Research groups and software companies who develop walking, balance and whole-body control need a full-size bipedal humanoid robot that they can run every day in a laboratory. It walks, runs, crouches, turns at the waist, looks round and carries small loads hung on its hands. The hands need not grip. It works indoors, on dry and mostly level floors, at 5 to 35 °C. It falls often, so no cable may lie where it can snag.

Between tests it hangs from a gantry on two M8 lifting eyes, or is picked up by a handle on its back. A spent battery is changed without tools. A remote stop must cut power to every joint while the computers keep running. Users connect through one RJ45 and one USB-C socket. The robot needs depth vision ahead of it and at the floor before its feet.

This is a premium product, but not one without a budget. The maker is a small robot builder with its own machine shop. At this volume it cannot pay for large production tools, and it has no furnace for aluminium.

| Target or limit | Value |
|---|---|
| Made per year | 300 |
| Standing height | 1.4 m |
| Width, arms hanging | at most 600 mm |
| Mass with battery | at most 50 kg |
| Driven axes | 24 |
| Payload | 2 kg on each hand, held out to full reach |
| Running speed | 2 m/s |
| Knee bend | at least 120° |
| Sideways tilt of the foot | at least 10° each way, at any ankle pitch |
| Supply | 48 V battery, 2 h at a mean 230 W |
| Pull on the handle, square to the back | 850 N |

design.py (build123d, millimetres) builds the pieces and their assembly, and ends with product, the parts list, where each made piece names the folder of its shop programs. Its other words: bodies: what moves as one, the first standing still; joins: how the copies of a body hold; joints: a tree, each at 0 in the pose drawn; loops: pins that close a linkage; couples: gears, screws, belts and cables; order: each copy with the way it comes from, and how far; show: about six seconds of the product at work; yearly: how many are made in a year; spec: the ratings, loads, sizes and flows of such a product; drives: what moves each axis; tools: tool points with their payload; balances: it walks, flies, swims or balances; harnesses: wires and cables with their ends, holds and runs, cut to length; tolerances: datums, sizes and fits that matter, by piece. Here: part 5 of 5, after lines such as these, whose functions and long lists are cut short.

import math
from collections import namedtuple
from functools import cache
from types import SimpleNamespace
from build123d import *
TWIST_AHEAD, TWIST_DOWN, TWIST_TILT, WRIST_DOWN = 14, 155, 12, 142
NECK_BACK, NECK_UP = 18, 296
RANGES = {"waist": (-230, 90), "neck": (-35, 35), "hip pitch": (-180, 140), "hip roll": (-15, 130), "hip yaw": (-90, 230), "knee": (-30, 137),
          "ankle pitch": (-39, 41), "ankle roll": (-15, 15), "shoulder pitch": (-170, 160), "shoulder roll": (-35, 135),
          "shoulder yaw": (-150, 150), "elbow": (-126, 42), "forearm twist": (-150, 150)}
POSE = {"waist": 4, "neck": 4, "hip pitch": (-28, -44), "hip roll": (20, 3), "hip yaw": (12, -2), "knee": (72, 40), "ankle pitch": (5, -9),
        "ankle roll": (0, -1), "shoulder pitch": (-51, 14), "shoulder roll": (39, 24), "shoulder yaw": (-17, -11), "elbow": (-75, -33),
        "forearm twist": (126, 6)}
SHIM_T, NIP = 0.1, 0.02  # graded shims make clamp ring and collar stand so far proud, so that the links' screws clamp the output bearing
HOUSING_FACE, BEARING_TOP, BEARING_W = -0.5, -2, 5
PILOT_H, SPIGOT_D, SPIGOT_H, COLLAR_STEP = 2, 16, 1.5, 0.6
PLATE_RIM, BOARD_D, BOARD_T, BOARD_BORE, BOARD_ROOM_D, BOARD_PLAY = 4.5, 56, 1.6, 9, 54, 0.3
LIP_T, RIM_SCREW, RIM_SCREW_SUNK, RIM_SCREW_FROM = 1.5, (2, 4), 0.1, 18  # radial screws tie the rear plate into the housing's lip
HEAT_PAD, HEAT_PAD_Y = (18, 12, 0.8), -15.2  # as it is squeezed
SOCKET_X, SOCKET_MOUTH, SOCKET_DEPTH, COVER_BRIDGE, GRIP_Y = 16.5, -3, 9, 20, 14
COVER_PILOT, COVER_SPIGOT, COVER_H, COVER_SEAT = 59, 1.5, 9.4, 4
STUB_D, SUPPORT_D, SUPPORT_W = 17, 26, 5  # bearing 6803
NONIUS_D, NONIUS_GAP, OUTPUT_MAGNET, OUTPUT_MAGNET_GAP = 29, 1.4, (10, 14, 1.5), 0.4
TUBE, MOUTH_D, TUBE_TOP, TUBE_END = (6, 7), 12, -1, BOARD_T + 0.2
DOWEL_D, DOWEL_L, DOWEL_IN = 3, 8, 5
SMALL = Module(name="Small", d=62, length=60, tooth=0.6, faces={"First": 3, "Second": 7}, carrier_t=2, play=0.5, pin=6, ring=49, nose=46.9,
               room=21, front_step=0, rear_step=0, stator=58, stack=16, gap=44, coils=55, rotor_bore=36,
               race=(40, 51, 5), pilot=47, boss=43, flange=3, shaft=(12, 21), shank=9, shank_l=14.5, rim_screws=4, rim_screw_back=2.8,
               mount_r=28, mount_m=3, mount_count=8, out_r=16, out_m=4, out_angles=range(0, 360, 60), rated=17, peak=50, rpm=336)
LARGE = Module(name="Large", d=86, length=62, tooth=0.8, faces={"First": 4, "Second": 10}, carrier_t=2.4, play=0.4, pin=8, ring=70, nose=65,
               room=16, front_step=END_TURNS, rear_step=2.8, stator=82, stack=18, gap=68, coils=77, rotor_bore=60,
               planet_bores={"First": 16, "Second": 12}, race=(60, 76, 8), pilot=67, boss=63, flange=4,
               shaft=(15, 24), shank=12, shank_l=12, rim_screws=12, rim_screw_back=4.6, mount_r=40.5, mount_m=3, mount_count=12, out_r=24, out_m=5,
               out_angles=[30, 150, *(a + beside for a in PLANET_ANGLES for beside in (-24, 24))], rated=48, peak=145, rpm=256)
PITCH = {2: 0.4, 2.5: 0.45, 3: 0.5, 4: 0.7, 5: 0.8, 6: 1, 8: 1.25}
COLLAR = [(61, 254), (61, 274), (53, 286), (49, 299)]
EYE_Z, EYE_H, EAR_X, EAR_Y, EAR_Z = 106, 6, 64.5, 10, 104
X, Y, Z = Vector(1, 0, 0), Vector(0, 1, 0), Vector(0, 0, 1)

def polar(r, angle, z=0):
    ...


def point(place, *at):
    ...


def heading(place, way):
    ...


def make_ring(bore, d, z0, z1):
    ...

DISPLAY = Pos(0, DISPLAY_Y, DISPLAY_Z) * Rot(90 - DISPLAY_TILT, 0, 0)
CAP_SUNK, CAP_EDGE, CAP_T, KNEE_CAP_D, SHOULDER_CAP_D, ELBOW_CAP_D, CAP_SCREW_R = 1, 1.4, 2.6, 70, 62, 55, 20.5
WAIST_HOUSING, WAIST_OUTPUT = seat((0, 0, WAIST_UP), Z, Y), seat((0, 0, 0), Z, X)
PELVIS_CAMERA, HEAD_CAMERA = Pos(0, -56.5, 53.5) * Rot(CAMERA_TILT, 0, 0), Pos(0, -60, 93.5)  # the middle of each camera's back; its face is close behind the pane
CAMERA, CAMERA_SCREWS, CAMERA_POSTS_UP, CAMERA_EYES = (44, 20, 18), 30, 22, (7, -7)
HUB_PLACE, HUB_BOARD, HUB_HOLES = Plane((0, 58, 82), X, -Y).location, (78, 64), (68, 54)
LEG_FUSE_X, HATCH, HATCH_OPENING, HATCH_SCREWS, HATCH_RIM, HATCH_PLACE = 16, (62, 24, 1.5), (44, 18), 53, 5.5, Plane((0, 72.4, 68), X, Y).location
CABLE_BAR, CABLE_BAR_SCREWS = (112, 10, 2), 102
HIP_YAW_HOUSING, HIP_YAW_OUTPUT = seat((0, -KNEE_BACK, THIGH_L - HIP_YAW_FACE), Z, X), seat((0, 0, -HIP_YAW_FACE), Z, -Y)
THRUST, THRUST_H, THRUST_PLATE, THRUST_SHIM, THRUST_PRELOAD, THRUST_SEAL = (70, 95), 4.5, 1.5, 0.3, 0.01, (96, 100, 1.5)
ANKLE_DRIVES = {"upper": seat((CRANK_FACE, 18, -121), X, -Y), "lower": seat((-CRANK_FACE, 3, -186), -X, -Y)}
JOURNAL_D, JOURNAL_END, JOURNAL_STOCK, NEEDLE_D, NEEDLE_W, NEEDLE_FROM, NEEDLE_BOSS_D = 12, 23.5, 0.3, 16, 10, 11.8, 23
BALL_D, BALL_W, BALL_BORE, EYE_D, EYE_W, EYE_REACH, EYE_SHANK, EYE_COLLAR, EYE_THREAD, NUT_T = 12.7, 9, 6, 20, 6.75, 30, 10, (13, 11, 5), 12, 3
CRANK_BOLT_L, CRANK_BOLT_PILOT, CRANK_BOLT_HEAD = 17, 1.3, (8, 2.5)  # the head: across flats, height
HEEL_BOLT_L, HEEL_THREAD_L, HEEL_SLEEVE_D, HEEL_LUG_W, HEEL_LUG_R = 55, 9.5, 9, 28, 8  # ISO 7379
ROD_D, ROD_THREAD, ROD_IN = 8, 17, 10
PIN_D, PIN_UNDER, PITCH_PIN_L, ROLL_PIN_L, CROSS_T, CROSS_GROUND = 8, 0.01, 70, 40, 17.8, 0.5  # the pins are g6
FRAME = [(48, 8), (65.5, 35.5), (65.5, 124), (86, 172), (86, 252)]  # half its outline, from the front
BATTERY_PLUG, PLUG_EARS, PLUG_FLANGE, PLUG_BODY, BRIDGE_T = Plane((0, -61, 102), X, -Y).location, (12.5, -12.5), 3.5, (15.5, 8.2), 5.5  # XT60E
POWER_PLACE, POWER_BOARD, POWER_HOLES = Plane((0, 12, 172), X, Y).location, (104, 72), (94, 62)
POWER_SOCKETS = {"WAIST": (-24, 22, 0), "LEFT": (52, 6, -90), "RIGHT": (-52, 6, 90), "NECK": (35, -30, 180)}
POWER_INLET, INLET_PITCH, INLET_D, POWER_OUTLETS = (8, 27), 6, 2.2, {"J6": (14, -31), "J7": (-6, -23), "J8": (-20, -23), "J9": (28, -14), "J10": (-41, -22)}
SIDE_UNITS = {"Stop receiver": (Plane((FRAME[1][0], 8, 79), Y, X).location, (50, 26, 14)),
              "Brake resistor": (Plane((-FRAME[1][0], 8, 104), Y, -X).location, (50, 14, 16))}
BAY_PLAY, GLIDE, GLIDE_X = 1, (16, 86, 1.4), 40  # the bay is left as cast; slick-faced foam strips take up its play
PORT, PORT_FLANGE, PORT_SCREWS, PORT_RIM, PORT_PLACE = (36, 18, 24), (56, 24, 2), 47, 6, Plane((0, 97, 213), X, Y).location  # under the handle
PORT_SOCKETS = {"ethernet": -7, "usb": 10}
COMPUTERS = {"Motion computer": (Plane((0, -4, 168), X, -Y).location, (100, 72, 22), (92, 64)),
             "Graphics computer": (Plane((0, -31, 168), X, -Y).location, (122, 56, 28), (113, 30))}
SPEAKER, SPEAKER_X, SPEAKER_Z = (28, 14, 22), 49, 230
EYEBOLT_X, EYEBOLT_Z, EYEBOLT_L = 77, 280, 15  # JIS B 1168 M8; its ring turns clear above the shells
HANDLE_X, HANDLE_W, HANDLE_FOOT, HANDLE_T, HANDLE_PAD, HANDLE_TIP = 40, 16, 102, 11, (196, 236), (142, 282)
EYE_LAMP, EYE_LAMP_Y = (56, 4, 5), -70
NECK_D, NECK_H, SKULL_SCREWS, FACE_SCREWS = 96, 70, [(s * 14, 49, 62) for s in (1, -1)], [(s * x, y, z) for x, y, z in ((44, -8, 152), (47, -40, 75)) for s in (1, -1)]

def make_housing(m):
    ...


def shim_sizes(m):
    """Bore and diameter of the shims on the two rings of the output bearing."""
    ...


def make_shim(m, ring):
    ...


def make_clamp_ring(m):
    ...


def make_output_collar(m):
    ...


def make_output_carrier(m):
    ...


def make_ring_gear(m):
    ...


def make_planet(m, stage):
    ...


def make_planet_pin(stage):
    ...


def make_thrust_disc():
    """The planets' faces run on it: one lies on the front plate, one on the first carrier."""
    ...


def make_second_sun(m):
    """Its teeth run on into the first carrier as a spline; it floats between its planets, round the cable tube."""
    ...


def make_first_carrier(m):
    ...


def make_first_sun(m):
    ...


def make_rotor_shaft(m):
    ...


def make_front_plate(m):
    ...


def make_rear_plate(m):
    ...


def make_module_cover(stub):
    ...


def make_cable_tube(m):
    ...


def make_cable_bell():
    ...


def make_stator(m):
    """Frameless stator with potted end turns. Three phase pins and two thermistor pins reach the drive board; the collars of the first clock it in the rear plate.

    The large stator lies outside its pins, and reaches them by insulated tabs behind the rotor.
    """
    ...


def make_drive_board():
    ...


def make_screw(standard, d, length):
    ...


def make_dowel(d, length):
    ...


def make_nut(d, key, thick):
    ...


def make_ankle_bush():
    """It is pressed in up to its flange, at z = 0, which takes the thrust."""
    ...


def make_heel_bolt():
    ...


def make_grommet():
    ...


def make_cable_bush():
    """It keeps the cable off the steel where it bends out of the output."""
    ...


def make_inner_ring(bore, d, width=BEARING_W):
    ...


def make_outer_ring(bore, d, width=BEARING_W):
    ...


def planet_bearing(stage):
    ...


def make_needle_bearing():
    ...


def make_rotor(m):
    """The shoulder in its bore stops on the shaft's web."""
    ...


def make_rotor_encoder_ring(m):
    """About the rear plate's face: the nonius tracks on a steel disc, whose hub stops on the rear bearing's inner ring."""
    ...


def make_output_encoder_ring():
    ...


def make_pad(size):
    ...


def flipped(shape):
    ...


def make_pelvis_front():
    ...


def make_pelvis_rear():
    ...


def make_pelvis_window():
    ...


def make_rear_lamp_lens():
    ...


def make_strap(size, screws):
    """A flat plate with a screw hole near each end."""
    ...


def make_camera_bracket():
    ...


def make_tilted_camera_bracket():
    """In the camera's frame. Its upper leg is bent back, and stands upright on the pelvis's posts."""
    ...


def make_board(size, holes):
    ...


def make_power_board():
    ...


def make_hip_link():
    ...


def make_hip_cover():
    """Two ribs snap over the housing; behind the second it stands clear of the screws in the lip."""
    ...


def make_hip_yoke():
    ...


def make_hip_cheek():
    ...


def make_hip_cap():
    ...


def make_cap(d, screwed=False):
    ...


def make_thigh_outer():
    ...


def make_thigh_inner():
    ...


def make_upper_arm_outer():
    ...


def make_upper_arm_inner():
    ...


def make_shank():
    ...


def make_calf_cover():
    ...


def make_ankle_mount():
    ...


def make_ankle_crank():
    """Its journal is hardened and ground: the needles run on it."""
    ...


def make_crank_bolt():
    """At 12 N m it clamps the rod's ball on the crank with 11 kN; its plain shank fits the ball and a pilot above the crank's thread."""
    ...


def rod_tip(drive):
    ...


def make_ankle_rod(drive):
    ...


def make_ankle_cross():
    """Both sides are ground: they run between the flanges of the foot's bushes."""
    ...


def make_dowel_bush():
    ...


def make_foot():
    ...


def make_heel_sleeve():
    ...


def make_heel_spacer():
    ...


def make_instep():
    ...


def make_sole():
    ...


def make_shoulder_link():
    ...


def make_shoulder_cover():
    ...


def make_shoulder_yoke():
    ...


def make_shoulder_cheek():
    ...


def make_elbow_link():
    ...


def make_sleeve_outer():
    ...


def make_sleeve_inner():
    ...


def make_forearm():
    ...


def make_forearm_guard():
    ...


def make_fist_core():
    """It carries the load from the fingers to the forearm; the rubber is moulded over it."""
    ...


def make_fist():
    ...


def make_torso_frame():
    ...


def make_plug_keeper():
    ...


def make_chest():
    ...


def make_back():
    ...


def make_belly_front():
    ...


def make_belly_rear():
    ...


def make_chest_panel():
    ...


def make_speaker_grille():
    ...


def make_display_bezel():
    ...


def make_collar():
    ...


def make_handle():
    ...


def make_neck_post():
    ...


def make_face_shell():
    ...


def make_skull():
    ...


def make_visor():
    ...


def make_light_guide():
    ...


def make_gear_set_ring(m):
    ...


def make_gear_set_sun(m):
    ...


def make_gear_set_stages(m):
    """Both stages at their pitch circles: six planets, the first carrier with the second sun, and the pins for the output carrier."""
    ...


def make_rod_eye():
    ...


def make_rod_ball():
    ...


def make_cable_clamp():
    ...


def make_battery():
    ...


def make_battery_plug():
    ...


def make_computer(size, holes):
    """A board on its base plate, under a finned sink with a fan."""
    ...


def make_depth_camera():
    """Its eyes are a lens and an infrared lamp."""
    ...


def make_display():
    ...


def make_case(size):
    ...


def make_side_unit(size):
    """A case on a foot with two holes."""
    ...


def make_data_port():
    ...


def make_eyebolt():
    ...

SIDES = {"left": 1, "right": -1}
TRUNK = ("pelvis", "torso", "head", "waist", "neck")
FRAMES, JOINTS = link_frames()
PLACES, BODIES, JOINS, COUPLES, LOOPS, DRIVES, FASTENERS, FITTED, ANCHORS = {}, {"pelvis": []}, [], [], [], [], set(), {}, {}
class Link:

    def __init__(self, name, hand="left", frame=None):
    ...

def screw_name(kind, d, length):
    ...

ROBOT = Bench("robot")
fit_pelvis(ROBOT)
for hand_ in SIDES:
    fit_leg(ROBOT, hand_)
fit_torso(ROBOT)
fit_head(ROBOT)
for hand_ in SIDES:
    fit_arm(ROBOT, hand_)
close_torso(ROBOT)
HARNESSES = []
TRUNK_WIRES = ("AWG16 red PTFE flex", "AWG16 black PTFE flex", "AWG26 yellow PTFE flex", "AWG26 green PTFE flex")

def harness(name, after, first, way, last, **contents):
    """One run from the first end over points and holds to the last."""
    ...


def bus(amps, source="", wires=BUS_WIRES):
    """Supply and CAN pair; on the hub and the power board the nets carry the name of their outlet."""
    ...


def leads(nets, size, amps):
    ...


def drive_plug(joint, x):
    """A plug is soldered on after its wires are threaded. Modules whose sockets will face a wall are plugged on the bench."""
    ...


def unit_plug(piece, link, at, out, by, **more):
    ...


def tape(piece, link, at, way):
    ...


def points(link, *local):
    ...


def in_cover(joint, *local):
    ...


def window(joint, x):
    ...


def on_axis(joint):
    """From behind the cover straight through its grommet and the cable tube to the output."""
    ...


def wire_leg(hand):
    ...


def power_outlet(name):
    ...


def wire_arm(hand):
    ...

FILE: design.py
def wire_trunk():
    pelvis, torso, head, last = Link("pelvis"), Link("torso"), Link("head"), "Graphics computer-1"
    motion = lambda x, by: unit_plug("Motion computer-1", torso, (x, -12, 201), Z, by)
    graphics = lambda x, by, **more: unit_plug(last, torso, (x, -42, 193), Z, by, **more)
    coax = [{"kind": "micro coax", "d": 1.13, "from": "a", "to": "b", "amps": 0.2}]
    past_battery = lambda x: points(torso, (0, -3, 17), (x / 2, -26, 27), (x, -54, 34), (x, -63, 60), (x, -62, 112))

    harness("hub", "@waist module", {"board": "Hub board-1", "ref": "J1", "out": pelvis.way(-X), "keyed": "by length"}, [pelvis.at(-SOCKET_X, 42, 87)], drive_plug("waist", -1),
            wires=bus(11, "", TRUNK_WIRES)[:1] + bus(11, "WAIST", TRUNK_WIRES)[1:])
    loop = [*window("waist", 1), *points(pelvis, (14, 34, 80), (4, 43, 62)), ANCHORS["waist"], *points(pelvis, (0, 34, 24), (0, 12, 29), (0, 1, 52))]
    way = [*loop, *on_axis("waist"), *past_battery(-24), FITTED["waist"].clamp, torso.at(-24, 6, 129)]
    harness("waist", "Power board-1", power_outlet("WAIST"), way[::-1], drive_plug("waist", 1), wires=bus(11.5, "WAIST", TRUNK_WIRES))
    harness("neck", "Power board-1", power_outlet("NECK"), [*points(torso, (35, 26, 223), (30, 46, 227), (20, 54, 237)), *window("neck", 1)], drive_plug("neck", 1), wires=bus(0.5, "NECK"))
    battery = unit_plug("Battery-1", torso, point(BATTERY_PLUG, 0, 0, BRIDGE_T + 0.5), -Y, "XT60", drawn="Battery plug-1")
    way = [*points(torso, (0, -79, 114), (4, -64, 129)), tape("Torso frame-1", torso, (8, -26, 126.6), Y), *points(torso, (8, 14, 128), (8, 27, 137))]
    harness("battery", "Battery plug-1", battery, way, {"board": "Power board-1", "ref": "J5", "out": torso.way(Y)}, wires=leads("BAT GND", "AWG14", 16))
    buses = " ".join(f"CANH_{name} CANL_{name}" for name in POWER_SOCKETS)
    for name, ref, end, crown, wires in (("buses", "J6", motion(14, "JST GH 10"), (14, 2, 220), leads(buses + " ARMED LOOP", "AWG28", 0.05)),
                                         ("motion supply", "J7", motion(-6, "JST XH 2"), (-6, 2, 220), leads("+12V GND", "AWG22", 1.3)),
                                         ("graphics supply", "J8", graphics(-16, "JST XH 2"), (-19, -10, 221), leads("+12V GND", "AWG22", 2.5))):
        harness(name, last, {"board": "Power board-1", "ref": ref}, [torso.at(crown)], end, wires=wires)
    for (piece, (place, size)), side, ref, by, wires in zip(SIDE_UNITS.items(), (1, -1), ("J9", "J10"), ("JST GH 6", "lead"),
                                                            (leads("RADIO GND ARMED RUN CANH_NECK CANL_NECK", "AWG28", 0.05), leads("+48V BRAKE", "AWG16", 1))):
        (x, y), end = POWER_OUTLETS[ref], point(place, size[0] / 2, 0, size[2] / 2)
        way = [*points(torso, point(POWER_PLACE, x, y + 6, 28), (side * 50, 34, 136)), tape("Torso frame-1", torso, (side * 54, 47, 126), Y),
               *points(torso, (side * 63, 60, 125), (end.X, 52, end.Z + 6))]
        harness(piece.lower(), "Brake resistor-1", {"board": "Power board-1", "ref": ref, "out": torso.way(Y)}, way,
                {**unit_plug(f"{piece}-1", torso, end, Y, by), "row": torso.way(Z), **({"pitch": 3} if by == "lead" else {})}, wires=wires)
    # The aerial is the bared end of a coax, behind the front of the plastic collar
    place, size = SIDE_UNITS["Stop receiver"]
    in_collar = lambda angle: polar(COLLAR[0][0] - 4, angle, 268) + Y * NECK_BACK
    way = [tape("Torso frame-1", torso, (FRAME[2][0] + 0.8, -24, FRAME[2][1] - 4), Z), *points(torso, (70, -26, 215), (52, -20, 254)),
           tape("Collar-1", torso, in_collar(-68), polar(1, -158))]
    harness("aerial", "Collar-1", unit_plug("Stop receiver-1", torso, point(place, -size[0] / 2, 0, size[2] / 2), -Y, "U.FL", exit=torso.way(Z)), way,
            {"by": "open", "body": torso.body, "at": torso.at(in_collar(-100) + Y * 1.5), "out": torso.way(X)}, cables=[{**coax[0], "amps": 0.01}])
    harness("network", last, motion(32, "JST GH 2"), [torso.at(30, -27, 215)], graphics(28, "JST GH 2"), wires=leads("T1+ T1-", "AWG28", 0.02))
    for k, side in enumerate((1, -1), 1):
        harness(f"speaker {k}", last, unit_plug(f"Speaker-{k}", torso, (side * SPEAKER_X, -6, SPEAKER_Z - SPEAKER[2] / 2), -Z, "lead", pitch=2),
                points(torso, (side * 48, -18, 208), (side * 45, -35, 208)), graphics(side * 44, "JST PH 2"), wires=leads("SPK+ SPK-", "AWG26", 0.8))
    harness("display", last, graphics(8, "JST GH 6"), [torso.at(5, -56, 206), torso.at(1, -68, 190)], unit_plug("Display-1", torso, point(DISPLAY, 0, 0, -7), heading(DISPLAY, -Z), "JST GH 6"),
            wires=leads("+5V GND SCK MOSI MISO CS", "AWG28", 0.2))
    camera = lambda k, link, place: unit_plug(f"Depth camera-{k}", link, point(place, -CAMERA[0] / 2, -6, 0), -X, "U.FL", exit=link.way(Y), row=link.way(Z))
    straight = lambda joint: [*in_cover(joint, (0, -1.5, -10), (0, -1.8, 6)), *points(FITTED[joint].holder, point(FITTED[joint].seat, 0, -1.8, 0))]
    way = [*points(pelvis, (-23, -44, 50), (-10, -16, 56)), *straight("waist"), *past_battery(24)]
    harness("pelvis camera", "@waist module", camera(1, pelvis, PELVIS_CAMERA), way, unit_plug(last, torso, (24, -42, 143), -Z, "U.FL", exit=torso.way(-Y)), cables=coax)
    down_neck = lambda x: [*straight("neck")[::-1], *points(torso, (x / 3, 4, 217), (x, -20, 214))]
    harness("head camera", "Neck post-1", camera(2, head, HEAD_CAMERA), [*points(head, (-23, -46, 93), (-8, -8, 62)), *down_neck(-26)], graphics(-26, "U.FL", exit=torso.way(Y)), cables=coax)
    lamp = unit_plug("Eye lamp-1", head, (0, EYE_LAMP_Y + EYE_LAMP[1] / 2, EYE_Z + EYE_LAMP[2] / 2), Z, "lead", pitch=1.5)
    harness("eye lamp", "Neck post-1", lamp, [*points(head, (0, -40, 130), (0, -8, 95), (0, 0, 40)), *down_neck(-29)], graphics(-34, "JST GH 2", fitted_in_place=True), wires=leads("+5V GND", "AWG28", 0.1))
    mast = Vector(0, NECK_D / 2 - 2.8, NECK_H - 4)
    harness("wi-fi aerial", "Neck post-1", {"by": "open", "body": head.body, "at": head.at(mast + Z * 34), "out": head.way(-Z)},
            [tape("Neck post-1", head, mast, -Z), *points(head, (0, 30, 40), (1, 4, 20)), *down_neck(38)], graphics(35, "U.FL", exit=torso.way(Y)), cables=[{**coax[0], "amps": 0.01}])
    for name, x, by, kind, d in (("ethernet", -4, "JST GH 8", "Cat6", 3), ("usb", 19, "JST GH 5", "USB cable", 2.8)):
        socket = point(PORT_PLACE, PORT_SOCKETS[name], 0, -PORT[2])
        harness(name, "Collar-1", graphics(x, by), points(torso, (x, -32, 222), (socket.X, 2, 229), (socket.X, 36, 227)), unit_plug("Data port-1", torso, socket, -Y, by),
                cables=[{"kind": kind, "d": d, "from": "a", "to": "b", "amps": 0.5}])


wire_trunk()
for hand_ in SIDES:
    wire_leg(hand_)
    wire_arm(hand_)

# ---------------------------------------------------------------- list of pieces
SILVER, GREY, DARK, BLACK, ORANGE = "#a6a6a2 metallic paint", "#7c7e80 paint", "#3c3c42 paint", "#1e1f26 paint", "#e2492b paint"
CAST, BAR, ALLOY_STEEL, STAINLESS = "aluminium A356", "aluminium 7075-T6", "alloy steel 42CrMo4", "stainless steel 304"
BEARING_STEEL, PLASTIC, NYLON, RUBBER = "bearing steel 100Cr6", "PC-ABS", "PA12", "rubber NR"
SPRING_STEEL, BELL_NYLON = "spring steel", "PA6"
STANDARDS = {"Cap": "ISO4762", "Countersunk": "ISO10642", "Button": "ISO7380", "Tapping": "TAPPING"}


def thread(d, start, end, male=False):
    return {"male": male, "d": d, "pitch": PITCH[d], "from": start, "to": end}


def made(material, finish, *names):
    return {name: {"folder": name.lower().replace(" ", "_"), "material": material, "finish": finish} for name in names}


def handed(*names):
    return [f"{hand.capitalize()} {name}" for name in names for hand in SIDES]


def sized(*names):
    return [f"{m.name} {name}" for name in names for m in (SMALL, LARGE)]


def bought(what, grams, material="steel", finish="steel", **more):
    return {"bought": what, "grams": grams, "material": material, "finish": finish, **more}


def rod_threads(drive):
    return [thread(6, [0, 0, s * rod_tip(drive)], [0, 0, s * (rod_tip(drive) - ROD_THREAD)], True) for s in (1, -1)]


SMALL_MOTOR = "frameless BLDC motor 58 x 20, stack 16, air gap diameter 44, 48 V, 0.73 N m rated, 2.15 N m peak, 8400 rpm, with thermistor"
LARGE_MOTOR = "frameless BLDC motor 82 x 22, stack 18, air gap diameter 68, 48 V, 2.05 N m rated, 6.2 N m peak, 6400 rpm, with thermistor"
GEAR_SET = "hollow two-stage planetary reducer set 25:1, module 0.6, 18/27/72 teeth, faces 3 and 7 wide, knurled ring and sun shank, 6 mm output pins, 50 N m peak"
THRUST_BEARING = "needle thrust bearing AX 4.5 70 95 with plate CP 1.5 70 95"
ROD_END = "rod end M6 female, ISO 12240-4 series K, PTFE-lined"
PIECES = {
    **made(CAST, SILVER, "Chest", "Back", "Handle", "Hip yoke", "Hip cheek", "Foot",
           *handed("thigh outer", "thigh inner", "shank", "calf cover", "shoulder yoke", "shoulder cheek", "upper arm outer", "upper arm inner",
                   "sleeve outer", "sleeve inner", "forearm", "forearm guard")),
    **made(CAST, DARK, "Pelvis front", "Pelvis rear", "Belly front", "Belly rear", "Hip link", *handed("shoulder link", "elbow link")),
    **made(CAST, BLACK, "Torso frame", "Neck post"),
    **made(BAR, "black anodised aluminium", "Module cover", "Stub cover", "Display bezel", *sized("housing")),
    **made(BAR, "aluminium", "Ankle mount", "Fist core", *sized("clamp ring", "output collar", "front plate", "rear plate")),
    **made("aluminium 5052-H32", "aluminium", "Camera bracket", "Tilted camera bracket", "Cable bar"),
    **made("aluminium 5052-H32", DARK, "Fuse hatch"),
    **made(NYLON, "grey plastic", "Plug keeper"),
    **made(STAINLESS, "stainless steel", *sized("cable tube")),
    **made(ALLOY_STEEL, "steel", "Large ring gear", "Large first carrier", "Heel sleeve", "Dowel bush", *sized("output carrier", "rotor shaft")),
    **made("case-hardening steel 16MnCr5", "steel", "Large planet", "Large first planet", "Large first sun", "Large second sun"),
    **made(BEARING_STEEL, "steel", "First planet pin", "Second planet pin"),
    **made(ALLOY_STEEL, "blackened steel", "Ankle crank", "Crank bolt", "Heel spacer", "Ankle cross", "Long ankle rod", "Short ankle rod"),
    **made(SPRING_STEEL, "steel", "Thrust disc"),
    **made(BELL_NYLON, "black plastic", "Cable bell"),
    **made(PLASTIC, "#5c5b58 plastic", "Knee cap"),
    **made(PLASTIC, "#45474b plastic", "Shoulder cap", "Inner elbow cap", "Outer elbow cap"),
    **made(PLASTIC, SILVER, "Hip cap"),
    **made(PLASTIC, "#24252d plastic", "Collar"),
    **made(PLASTIC, "#3c3c42 plastic", "Instep"),
    **made(NYLON, SILVER, "Face shell"),
    **made(NYLON, GREY, "Skull"),
    **made(NYLON, DARK, "Hip cover", *handed("shoulder cover", "speaker grille")),
    **made(NYLON, ORANGE, "Chest panel"),
    **made("resin", "#0c0c18 plastic", "Visor window"),
    **made(NYLON, "#dfe8ff plastic", "Light guide"),
    **made("acrylic", "#2a2733 plastic", "Pelvis window"),
    **made("acrylic", "#dfe8ff plastic", "Rear lamp lens"),
    **made(RUBBER, "black rubber", "Sole"),
    **made(RUBBER, "#38383d rubber", *handed("fist")),
    **made("FR4", "green", "Drive board", "Hub board", "Power board"),
    "Small stator": bought(SMALL_MOTOR, 120, finish="copper"), "Small rotor": bought(SMALL_MOTOR, 57),
    "Large stator": bought(LARGE_MOTOR, 205, finish="copper"), "Large rotor": bought(LARGE_MOTOR, 110),
    "Gear set ring": bought(GEAR_SET, 43), "Gear set sun": bought(GEAR_SET, 4), "Gear set planets": bought(GEAR_SET, 72),
    "Large needle bearing": bought("drawn cup needle roller bearing HK0810", 3),
    **{f"Planet bearing {ring} ring": bought("open deep groove ball bearing 618/8, 8 x 16 x 4", grams) for ring, grams in (("inner", 1), ("outer", 2))},
    "Thrust bearing": bought(THRUST_BEARING, 65), "Thrust bearing plate": bought(THRUST_BEARING, 38),
    "Thrust bearing shim": bought("steel shim ring 70 x 95, picked from a set of 0.1 to 0.5 in steps of 0.01", 8),
    "Thrust bearing seal": bought("self-adhesive felt sealing ring 96 x 100 x 1.5", 0.3, "felt", "black"),
    **{f"{m.name} crossed roller bearing {ring} ring": bought(f"sealed crossed roller bearing {m.race[0]} x {m.race[1]} x {m.race[2]}", grams)
       for m, weights in ((SMALL, (9, 19)), (LARGE, (30, 60))) for ring, grams in zip(("inner", "outer"), weights)},
    **{f"{m.name} {ring} shim": bought(f"steel shim ring {bore} x {d}, picked from a set of 0.05 to 0.25 in steps of 0.01", round(math.pi / 4 * (d * d - bore * bore) * SHIM_T * 7.85e-3, 2))
       for m in (SMALL, LARGE) for ring, (bore, d) in shim_sizes(m).items()},
    **{f"{m.name} rotor bearing {ring} ring": bought(f"shielded deep groove ball bearing {size} ZZ C3, {m.shaft[0]} x {m.shaft[1]} x {BEARING_W}", grams)
       for m, size, weights in ((SMALL, 6801, (2, 4)), (LARGE, 6802, (2.5, 4.5))) for ring, grams in zip(("inner", "outer"), weights)},
    **{f"Support bearing {ring} ring": {"bought": "BEARING 6803"} for ring in ("inner", "outer")},
    **{f"{m.name} rotor encoder ring": bought(f"magnetic nonius disc {NONIUS_D} x {m.shaft[0]} for iC-MU, 32 and 31 pole pairs, on a steel hub", 4, "ferrite", "dark grey")
       for m in (SMALL, LARGE)},
    "Output encoder ring": bought("ring magnet 14 x 10 x 1.5, N42SH, magnetised across", 0.85, "NdFeB", "nickel"),
    "Heat pad": bought("self-adhesive insulating gap filler pad 18 x 12 x 1, 6 W/m K", 0.6, "silicone", "#8fa3b8 rubber"),
    "Crank needle bearing": bought("drawn cup needle roller bearing HK1210, greased", 4.6),
    "Ankle bush": bought("steel-backed PTFE flanged bush 8 x 10 x 7.5, ISO 3547", 2.3),
    "Heel bolt": bought("shoulder screw ISO 7379 6 x 55, M5, class 12.9", 16, threads=[thread(5, [0, 0, -HEEL_BOLT_L], [0, 0, -HEEL_BOLT_L - HEEL_THREAD_L], True)]),
    "Stop receiver": bought("radio receiver 12 V with U.FL aerial socket, CAN port, and a safety relay that opens on the remote's stop or when the link is lost", 25, "ABS", "black plastic"),
    "Brake resistor": bought("aluminium-clad wire resistor 3.9 ohm, 50 W, 1 kJ pulses, with leads and a built-in thermal fuse", 35, "aluminium", "aluminium"),
    "Rod end eye": bought(ROD_END, 21, threads=[thread(6, [0, EYE_REACH, 0], [0, EYE_REACH - EYE_THREAD, 0])]), "Rod end ball": bought(ROD_END, 6),
    "Battery": bought("quick-release lithium-ion battery 13S2P 46.8 V 10 Ah with protection board, thermistor, on/off button and latches", 2600, "PC-ABS", "#2e2e33 plastic"),
    "Motion computer": bought("four-core computer 12 V 15 W with four CAN FD ports, watchdog contact, heat sink and fan", 230, "aluminium", "black anodised aluminium"),
    "Graphics computer": bought("graphics module 16 GB on its carrier, 12 V 25 W, with Ethernet, USB, Wi-Fi, microphones, heat sink and fan", 263, "aluminium", "black anodised aluminium"),
    "Depth camera": bought("time-of-flight depth camera 44 x 18 x 20, 90 x 65 degrees, GMSL, 2 W", 28, "aluminium", "aluminium", threads=[thread(3, [x, 0, 0], [x, -7, 0]) for x in (CAMERA_SCREWS / 2, -CAMERA_SCREWS / 2)]),
    "Display": bought("round touch display 56 mm, 5 V 1 W", 30, "glass", "#d9b8f0 plastic"),
    "Speaker": bought("box speaker 4 ohm 3 W", 14, "ABS", "black plastic"),
    "Eye lamp": bought("LED bar 5 V 0.5 W", 2, "PC", "white plastic"),
    "Lifting eye": bought("eye bolt M8, JIS B 1168", 30, "stainless steel", "stainless steel", threads=[thread(8, [0, 0, 0], [0, 0, -EYEBOLT_L], True)]),
    "Battery plug": bought("XT60E panel plug, 60 A", 4, "PA6", "yellow plastic"),
    "Battery glide": bought("self-adhesive PU foam strip 16 x 1.4 with a slick PE face, 86 long", 0.7, "foam", "black"),
    "Data port": bought("panel socket with one RJ45 and one USB-C port", 18, "ABS", "black plastic"),
    "Cable clamp": bought("split rubber cable clamp 7 x 7 for 3.5 mm", 0.3, "rubber", "black rubber"),
    "Heel nut": {"bought": "ISO4032 M5"},
    "Lock nut": {"bought": "ISO4035 M6"},
    "Cable bush": bought(f"belled nylon cable bush {TUBE[0]} x {MOUTH_D}", 0.2, "PA6", "black plastic"),
    "Grommet": bought("snap grommet for an 8 mm hole, bore 6", 0.1, "PA6", "black plastic"),
    "Dowel": {"bought": f"ISO2338 {DOWEL_D}x{DOWEL_L}"},
    **{name: bought(f"hardened and ground pin {PIN_D} g6 x {length}, 60 HRC", round(0.39 * length)) for name, length in (("Pitch pin", PITCH_PIN_L), ("Roll pin", ROLL_PIN_L))},
    # Every machine screw goes in with medium thread lock
    **{screw_name(kind, d, length): {"bought": f"{STANDARDS[kind]} {'M' * (kind != 'Tapping')}{d}x{length}"} for kind, d, length in sorted(FASTENERS)},
}
PIECES["Long ankle rod"]["threads"], PIECES["Short ankle rod"]["threads"] = map(rod_threads, ANKLE_DRIVES.values())
PIECES["Crank bolt"]["threads"] = [thread(BALL_BORE, [0, 0, -BALL_W - CRANK_BOLT_PILOT], [0, 0, -CRANK_BOLT_L], True)]

# The crossed roller rings slide onto their seats and are clamped from the side; the faces that clamp them are held close
TOLERANCES = {}
for m_ in (SMALL, LARGE):
    bore_, outside_, level_, lip_ = m_.race[0] / 2, m_.race[1] / 2, (BEARING_TOP + m_.race_back) / 2, m_.d / 2 - LIP_T
    TOLERANCES[f"{m_.name} housing"] = {"general": "ISO 2768-fH", "datums": [[m_.mount_r, 0, HOUSING_FACE], [outside_, 0, level_]],
                                        "features": [{"at": [outside_, 0, level_], "size": "H7", "ra": 0.8}, {"at": [outside_ - 0.5, 0, m_.race_back], "place": 0.02},
                                                     {"at": [lip_, 0, m_.rear_seat - 2], "size": "H7"}]}
    recess_ = [{"at": [COVER_PILOT / 2, 0, -PLATE_RIM - BOARD_T - 0.6], "size": "H7"}] if m_ is LARGE else []
    rim_ = [lip_, 0, -m_.rear_step - 2]
    TOLERANCES[f"{m_.name} rear plate"] = {"datums": [[lip_ - 1, 0, -m_.rear_step], rim_], "features": [{"at": rim_, "size": "h7"}, *recess_]}
    TOLERANCES[f"{m_.name} output carrier"] = {"general": "ISO 2768-fH", "datums": [[SPIGOT_D / 2 + 1, 0, 0], [bore_, 0, level_]],
                                               "features": [{"at": [bore_, 0, level_], "size": "h6", "ra": 0.8}, {"at": [bore_ + 0.7, 0, m_.race_back], "place": 0.02}]}
for name_ in ("Module cover", "Stub cover"):
    TOLERANCES[name_] = {"features": [{"at": [0, -COVER_PILOT / 2, -COVER_SPIGOT / 2], "size": "h7"}]}
# A thrust bearing lies in two halves: the floor of its groove is held to the module's seat in each, so that they are level
for name_, place_, way_ in [("Pelvis front", WAIST_HOUSING, -Y), ("Pelvis rear", WAIST_HOUSING, Y),
                            *zip(handed("thigh outer", "thigh inner"), [HIP_YAW_HOUSING] * 4, (X, -X, -X, X))]:
    seat_, floor_ = (list(place_.position + way_ * r + Z * z) for r, z in ((SMALL.mount_r, HOUSING_FACE), (sum(THRUST) / 4, SMALL.flange_top - THRUST_H)))
    TOLERANCES[name_] = {"datums": [seat_], "features": [{"at": floor_, "place": 0.02}]}


def stance(seconds, **angles):
    move = {}
    for key, value in angles.items():
        axis = key.replace("_", " ")
        move.update({axis: value - POSE[axis]} if axis in TRUNK else {f"{hand} {axis}": v - now for hand, v, now in zip(SIDES, value, POSE[axis])})
    return {"move": move, "seconds": seconds}


SHOW = [
    stance(0.8, hip_pitch=(-52, -28), hip_roll=(8, 4), hip_yaw=(10, 4), knee=(92, 62), ankle_pitch=(-22, -32), ankle_roll=(4, 0), waist=0,
           shoulder_pitch=(-10, -10), shoulder_roll=(18, 18), elbow=(-55, -55)),
    stance(0.8, hip_pitch=(-46, -28), hip_roll=(3, 18), hip_yaw=(0, 12), knee=(42, 72), ankle_pitch=(-9, 2), ankle_roll=(0, 4), waist=-14, neck=14,
           shoulder_pitch=(20, -50), shoulder_roll=(24, 30), shoulder_yaw=(0, -10), elbow=(-30, -80), forearm_twist=(0, 90)),
    stance(0.8, hip_pitch=(-28, -52), hip_roll=(4, 8), hip_yaw=(4, 10), knee=(62, 92), ankle_pitch=(-32, -22), ankle_roll=(0, -4), waist=0, neck=0,
           shoulder_pitch=(-10, -10), elbow=(-55, -55)),
    stance(1.2, **{axis.replace(" ", "_"): POSE[axis] for axis in RANGES if axis.split()[0] in ("hip", "knee", "ankle")}, waist=55, neck=-30,
           shoulder_pitch=(-20, -90), shoulder_roll=(40, 70), shoulder_yaw=(0, 0), elbow=(-40, -110), forearm_twist=(0, -80)),
    stance(0.5, elbow=(-40, -20)),
    stance(0.5, elbow=(-40, -110), neck=30),
    stance(1.4, **{axis.replace(" ", "_"): angles for axis, angles in POSE.items()}),
]


def copies(piece, shape):
    return [place * shape for place in PLACES[piece]]


if __name__ == "__main__":
    assembly = Compound(children=[
        *copies("Chest", make_chest()),  # Chest
        *copies("Back", make_back()),  # Back
        *copies("Handle", make_handle()),  # Handle
        *copies("Hip yoke", make_hip_yoke()),  # Hip yoke
        *copies("Hip cheek", make_hip_cheek()),  # Hip cheek
        *copies("Foot", make_foot()),  # Foot
        *copies("Left thigh outer", make_thigh_outer()),  # Left thigh outer
        *copies("Right thigh outer", flipped(make_thigh_outer())),  # Right thigh outer
        *copies("Left thigh inner", make_thigh_inner()),  # Left thigh inner
        *copies("Right thigh inner", flipped(make_thigh_inner())),  # Right thigh inner
        *copies("Left shank", make_shank()),  # Left shank
        *copies("Right shank", flipped(make_shank())),  # Right shank
        *copies("Left calf cover", make_calf_cover()),  # Left calf cover
        *copies("Right calf cover", flipped(make_calf_cover())),  # Right calf cover
        *copies("Left shoulder yoke", make_shoulder_yoke()),  # Left shoulder yoke
        *copies("Right shoulder yoke", flipped(make_shoulder_yoke())),  # Right shoulder yoke
        *copies("Left shoulder cheek", make_shoulder_cheek()),  # Left shoulder cheek
        *copies("Right shoulder cheek", flipped(make_shoulder_cheek())),  # Right shoulder cheek
        *copies("Left upper arm outer", make_upper_arm_outer()),  # Left upper arm outer
        *copies("Right upper arm outer", flipped(make_upper_arm_outer())),  # Right upper arm outer
        *copies("Left upper arm inner", make_upper_arm_inner()),  # Left upper arm inner
        *copies("Right upper arm inner", flipped(make_upper_arm_inner())),  # Right upper arm inner
        *copies("Left sleeve outer", make_sleeve_outer()),  # Left sleeve outer
        *copies("Right sleeve outer", flipped(make_sleeve_outer())),  # Right sleeve outer
        *copies("Left sleeve inner", make_sleeve_inner()),  # Left sleeve inner
        *copies("Right sleeve inner", flipped(make_sleeve_inner())),  # Right sleeve inner
        *copies("Left forearm", make_forearm()),  # Left forearm
        *copies("Right forearm", flipped(make_forearm())),  # Right forearm
        *copies("Left forearm guard", make_forearm_guard()),  # Left forearm guard
        *copies("Right forearm guard", flipped(make_forearm_guard())),  # Right forearm guard
        *copies("Pelvis front", make_pelvis_front()),  # Pelvis front
        *copies("Pelvis rear", make_pelvis_rear()),  # Pelvis rear
        *copies("Belly front", make_belly_front()),  # Belly front
        *copies("Belly rear", make_belly_rear()),  # Belly rear
        *copies("Hip link", make_hip_link()),  # Hip link
        *copies("Left shoulder link", make_shoulder_link()),  # Left shoulder link
        *copies("Right shoulder link", flipped(make_shoulder_link())),  # Right shoulder link
        *copies("Left elbow link", make_elbow_link()),  # Left elbow link
        *copies("Right elbow link", flipped(make_elbow_link())),  # Right elbow link
        *copies("Torso frame", make_torso_frame()),  # Torso frame
        *copies("Neck post", make_neck_post()),  # Neck post
        *copies("Module cover", make_module_cover(stub=False)),  # Module cover
        *copies("Stub cover", make_module_cover(stub=True)),  # Stub cover
        *copies("Display bezel", make_display_bezel()),  # Display bezel
        *copies("Small housing", make_housing(SMALL)),  # Small housing
        *copies("Large housing", make_housing(LARGE)),  # Large housing
        *copies("Ankle mount", make_ankle_mount()),  # Ankle mount
        *copies("Fist core", make_fist_core()),  # Fist core
        *copies("Small clamp ring", make_clamp_ring(SMALL)),  # Small clamp ring
        *copies("Large clamp ring", make_clamp_ring(LARGE)),  # Large clamp ring
        *copies("Small output collar", make_output_collar(SMALL)),  # Small output collar
        *copies("Large output collar", make_output_collar(LARGE)),  # Large output collar
        *copies("Small front plate", make_front_plate(SMALL)),  # Small front plate
        *copies("Large front plate", make_front_plate(LARGE)),  # Large front plate
        *copies("Small rear plate", make_rear_plate(SMALL)),  # Small rear plate
        *copies("Large rear plate", make_rear_plate(LARGE)),  # Large rear plate
        *copies("Camera bracket", make_camera_bracket()),  # Camera bracket
        *copies("Tilted camera bracket", make_tilted_camera_bracket()),  # Tilted camera bracket
        *copies("Cable bar", make_strap(CABLE_BAR, CABLE_BAR_SCREWS)),  # Cable bar
        *copies("Fuse hatch", make_strap(HATCH, HATCH_SCREWS)),  # Fuse hatch
        *copies("Plug keeper", make_plug_keeper()),  # Plug keeper
        *copies("Small cable tube", make_cable_tube(SMALL)),  # Small cable tube
        *copies("Large cable tube", make_cable_tube(LARGE)),  # Large cable tube
        *copies("Large ring gear", make_ring_gear(LARGE)),  # Large ring gear
        *copies("Large first carrier", make_first_carrier(LARGE)),  # Large first carrier
        *copies("Small output carrier", make_output_carrier(SMALL)),  # Small output carrier
        *copies("Large output carrier", make_output_carrier(LARGE)),  # Large output carrier
        *copies("Small rotor shaft", make_rotor_shaft(SMALL)),  # Small rotor shaft
        *copies("Large rotor shaft", make_rotor_shaft(LARGE)),  # Large rotor shaft
        *copies("Large planet", make_planet(LARGE, "Second")),  # Large planet
        *copies("Large first planet", make_planet(LARGE, "First")),  # Large first planet
        *copies("Thrust disc", make_thrust_disc()),  # Thrust disc
        *copies("Cable bell", make_cable_bell()),  # Cable bell
        *copies("Large first sun", make_first_sun(LARGE)),  # Large first sun
        *copies("Large second sun", make_second_sun(LARGE)),  # Large second sun
        *copies("First planet pin", make_planet_pin("First")),  # First planet pin
        *copies("Second planet pin", make_planet_pin("Second")),  # Second planet pin
        *copies("Ankle crank", make_ankle_crank()),  # Ankle crank
        *copies("Crank bolt", make_crank_bolt()),  # Crank bolt

        *copies("Heel spacer", make_heel_spacer()),  # Heel spacer
        *copies("Ankle cross", make_ankle_cross()),  # Ankle cross
        *copies("Long ankle rod", make_ankle_rod(ANKLE_DRIVES["upper"])),  # Long ankle rod
        *copies("Short ankle rod", make_ankle_rod(ANKLE_DRIVES["lower"])),  # Short ankle rod
        *copies("Ankle bush", make_ankle_bush()),  # Ankle bush
        *copies("Heel sleeve", make_heel_sleeve()),  # Heel sleeve
        *copies("Dowel bush", make_dowel_bush()),  # Dowel bush
        *copies("Knee cap", make_cap(KNEE_CAP_D)),  # Knee cap
        *copies("Shoulder cap", make_cap(SHOULDER_CAP_D)),  # Shoulder cap
        *copies("Inner elbow cap", make_cap(ELBOW_CAP_D)),  # Inner elbow cap
        *copies("Outer elbow cap", make_cap(ELBOW_CAP_D, screwed=True)),  # Outer elbow cap
        *copies("Hip cap", make_hip_cap()),  # Hip cap
        *copies("Collar", make_collar()),  # Collar
        *copies("Instep", make_instep()),  # Instep
        *copies("Face shell", make_face_shell()),  # Face shell
        *copies("Skull", make_skull()),  # Skull
        *copies("Hip cover", make_hip_cover()),  # Hip cover
        *copies("Left shoulder cover", make_shoulder_cover()),  # Left shoulder cover
        *copies("Right shoulder cover", flipped(make_shoulder_cover())),  # Right shoulder cover
        *copies("Left speaker grille", make_speaker_grille()),  # Left speaker grille
        *copies("Right speaker grille", flipped(make_speaker_grille())),  # Right speaker grille
        *copies("Chest panel", make_chest_panel()),  # Chest panel
        *copies("Visor window", make_visor()),  # Visor window
        *copies("Light guide", make_light_guide()),  # Light guide
        *copies("Pelvis window", make_pelvis_window()),  # Pelvis window
        *copies("Rear lamp lens", make_rear_lamp_lens()),  # Rear lamp lens
        *copies("Sole", make_sole()),  # Sole
        *copies("Left fist", make_fist()),  # Left fist
        *copies("Right fist", flipped(make_fist())),  # Right fist
        *copies("Drive board", make_drive_board()),  # Drive board
        *copies("Hub board", make_board(HUB_BOARD, HUB_HOLES)),  # Hub board
        *copies("Power board", make_power_board()),  # Power board
        *copies("Small stator", make_stator(SMALL)),  # Small stator
        *copies("Small rotor", make_rotor(SMALL)),  # Small rotor
        *copies("Large stator", make_stator(LARGE)),  # Large stator
        *copies("Large rotor", make_rotor(LARGE)),  # Large rotor
        *copies("Gear set ring", make_gear_set_ring(SMALL)),  # Gear set ring
        *copies("Gear set sun", make_gear_set_sun(SMALL)),  # Gear set sun
        *copies("Gear set planets", make_gear_set_stages(SMALL)),  # Gear set planets
        *copies("Large needle bearing", make_needle_bearing()),  # Large needle bearing
        *copies("Planet bearing inner ring", make_inner_ring(*planet_bearing("First"))),  # Planet bearing inner ring
        *copies("Planet bearing outer ring", make_outer_ring(*planet_bearing("First"))),  # Planet bearing outer ring
        *copies("Thrust bearing", make_ring(*THRUST, SMALL.flange_top - THRUST_H, SMALL.flange_top)),  # Thrust bearing
        *copies("Thrust bearing plate", make_ring(*THRUST, SMALL.flange_top, SMALL.flange_top + THRUST_PLATE)),  # Thrust bearing plate
        *copies("Thrust bearing shim", make_ring(*THRUST, 0, THRUST_SHIM + THRUST_PRELOAD)),  # Thrust bearing shim
        *copies("Thrust bearing seal", make_ring(*THRUST_SEAL[:2], 0, THRUST_SEAL[2])),  # Thrust bearing seal
        *copies("Small crossed roller bearing inner ring", make_inner_ring(*SMALL.race)),  # Small crossed roller bearing inner ring
        *copies("Small crossed roller bearing outer ring", make_outer_ring(*SMALL.race)),  # Small crossed roller bearing outer ring
        *copies("Large crossed roller bearing inner ring", make_inner_ring(*LARGE.race)),  # Large crossed roller bearing inner ring
        *copies("Large crossed roller bearing outer ring", make_outer_ring(*LARGE.race)),  # Large crossed roller bearing outer ring
        *copies("Small rotor bearing inner ring", make_inner_ring(*SMALL.shaft)),  # Small rotor bearing inner ring
        *copies("Small rotor bearing outer ring", make_outer_ring(*SMALL.shaft)),  # Small rotor bearing outer ring
        *copies("Large rotor bearing inner ring", make_inner_ring(*LARGE.shaft)),  # Large rotor bearing inner ring
        *copies("Large rotor bearing outer ring", make_outer_ring(*LARGE.shaft)),  # Large rotor bearing outer ring
        *copies("Support bearing inner ring", make_inner_ring(STUB_D, SUPPORT_D)),  # Support bearing inner ring
        *copies("Support bearing outer ring", make_outer_ring(STUB_D, SUPPORT_D)),  # Support bearing outer ring
        *copies("Small rotor encoder ring", make_rotor_encoder_ring(SMALL)),  # Small rotor encoder ring
        *copies("Large rotor encoder ring", make_rotor_encoder_ring(LARGE)),  # Large rotor encoder ring
        *copies("Output encoder ring", make_output_encoder_ring()),  # Output encoder ring
        *copies("Heat pad", make_pad(HEAT_PAD)),  # Heat pad
        *copies("Small inner shim", make_shim(SMALL, "inner")),  # Small inner shim
        *copies("Small outer shim", make_shim(SMALL, "outer")),  # Small outer shim
        *copies("Large inner shim", make_shim(LARGE, "inner")),  # Large inner shim
        *copies("Large outer shim", make_shim(LARGE, "outer")),  # Large outer shim
        *copies("Rod end eye", make_rod_eye()),  # Rod end eye
        *copies("Rod end ball", make_rod_ball()),  # Rod end ball
        *copies("Battery", make_battery()),  # Battery
        *copies("Motion computer", make_computer(*COMPUTERS["Motion computer"][1:])),  # Motion computer
        *copies("Graphics computer", make_computer(*COMPUTERS["Graphics computer"][1:])),  # Graphics computer
        *copies("Depth camera", make_depth_camera()),  # Depth camera
        *copies("Display", make_display()),  # Display
        *copies("Stop receiver", make_side_unit(SIDE_UNITS["Stop receiver"][1])),  # Stop receiver
        *copies("Brake resistor", make_side_unit(SIDE_UNITS["Brake resistor"][1])),  # Brake resistor
        *copies("Speaker", make_case(SPEAKER)),  # Speaker
        *copies("Eye lamp", make_case(EYE_LAMP)),  # Eye lamp
        *copies("Lifting eye", make_eyebolt()),  # Lifting eye
        *copies("Battery plug", make_battery_plug()),  # Battery plug
        *copies("Battery glide", make_pad(GLIDE)),  # Battery glide
        *copies("Data port", make_data_port()),  # Data port
        *copies("Cable clamp", make_cable_clamp()),  # Cable clamp
        *copies("Crank needle bearing", make_ring(JOURNAL_D + 0.02, NEEDLE_D, NEEDLE_FROM, NEEDLE_FROM + NEEDLE_W)),  # Crank needle bearing
        *copies("Heel bolt", make_heel_bolt()),  # Heel bolt
        *copies("Heel nut", make_nut(5, 8, 4.7)),  # Heel nut
        *copies("Lock nut", make_nut(6, 10, NUT_T)),  # Lock nut
        *copies("Cable bush", make_cable_bush()),  # Cable bush
        *copies("Grommet", make_grommet()),  # Grommet
        *copies("Dowel", make_dowel(DOWEL_D, DOWEL_L)),  # Dowel
        *copies("Pitch pin", make_dowel(PIN_D - PIN_UNDER, PITCH_PIN_L)),  # Pitch pin
        *copies("Roll pin", make_dowel(PIN_D - PIN_UNDER, ROLL_PIN_L)),  # Roll pin
        *copies("Button screw M3x6", make_screw("ISO7380", 3, 6)),  # Button screw M3x6
        *copies("Button screw M3x8", make_screw("ISO7380", 3, 8)),  # Button screw M3x8
        *copies("Button screw M3x10", make_screw("ISO7380", 3, 10)),  # Button screw M3x10
        *copies("Button screw M6x25", make_screw("ISO7380", 6, 25)),  # Button screw M6x25
        *copies("Cap screw M2x6", make_screw("ISO4762", 2, 6)),  # Cap screw M2x6
        *copies("Cap screw M2.5x10", make_screw("ISO4762", 2.5, 10)),  # Cap screw M2.5x10
        *copies("Cap screw M3x12", make_screw("ISO4762", 3, 12)),  # Cap screw M3x12
        *copies("Cap screw M3x25", make_screw("ISO4762", 3, 25)),  # Cap screw M3x25
        *copies("Cap screw M4x10", make_screw("ISO4762", 4, 10)),  # Cap screw M4x10
        *copies("Cap screw M4x14", make_screw("ISO4762", 4, 14)),  # Cap screw M4x14
        *copies("Cap screw M4x18", make_screw("ISO4762", 4, 18)),  # Cap screw M4x18
        *copies("Cap screw M4x40", make_screw("ISO4762", 4, 40)),  # Cap screw M4x40
        *copies("Cap screw M5x10", make_screw("ISO4762", 5, 10)),  # Cap screw M5x10
        *copies("Cap screw M6x14", make_screw("ISO4762", 6, 14)),  # Cap screw M6x14
        *copies("Countersunk screw M2x4", make_screw("ISO10642", 2, 4)),  # Countersunk screw M2x4
        *copies("Countersunk screw M3x8", make_screw("ISO10642", 3, 8)),  # Countersunk screw M3x8
        *copies("Countersunk screw M3x10", make_screw("ISO10642", 3, 10)),  # Countersunk screw M3x10
        *copies("Tapping screw ST2.9x9.5", make_screw("TAPPING", 2.9, 9.5)),  # Tapping screw ST2.9x9.5
    ])

product = {
    "name": "Bipedal humanoid robot, 1.4 m, 24 axes",
    "yearly": 300,
    "pieces": PIECES,
    "bodies": BODIES,
    "joins": JOINS,
    "joints": list(JOINTS.values()),
    "loops": LOOPS,
    "couples": COUPLES,
    "drives": DRIVES,
    "tools": [{"on": f"{hand.capitalize()} fist-1", "at": Link("forearm", hand).at(-36, 0, -WRIST_DOWN - 44), "payload_kg": 2} for hand in SIDES],
    "balances": True,
    "harnesses": HARNESSES,
    "tolerances": TOLERANCES,
    "order": ROBOT.steps,
    "show": SHOW,
    "spec": {"grams": 43000, "volts": 48, "watts": 230, "run_hours": 2,
             "loads": [{"on": "Handle-1", "newtons": 850, "way": Link("torso").way(Y), "at": Link("torso").at(0, HANDLE_TIP[0] - 8, HANDLE_TIP[1] - 8)}]},
}
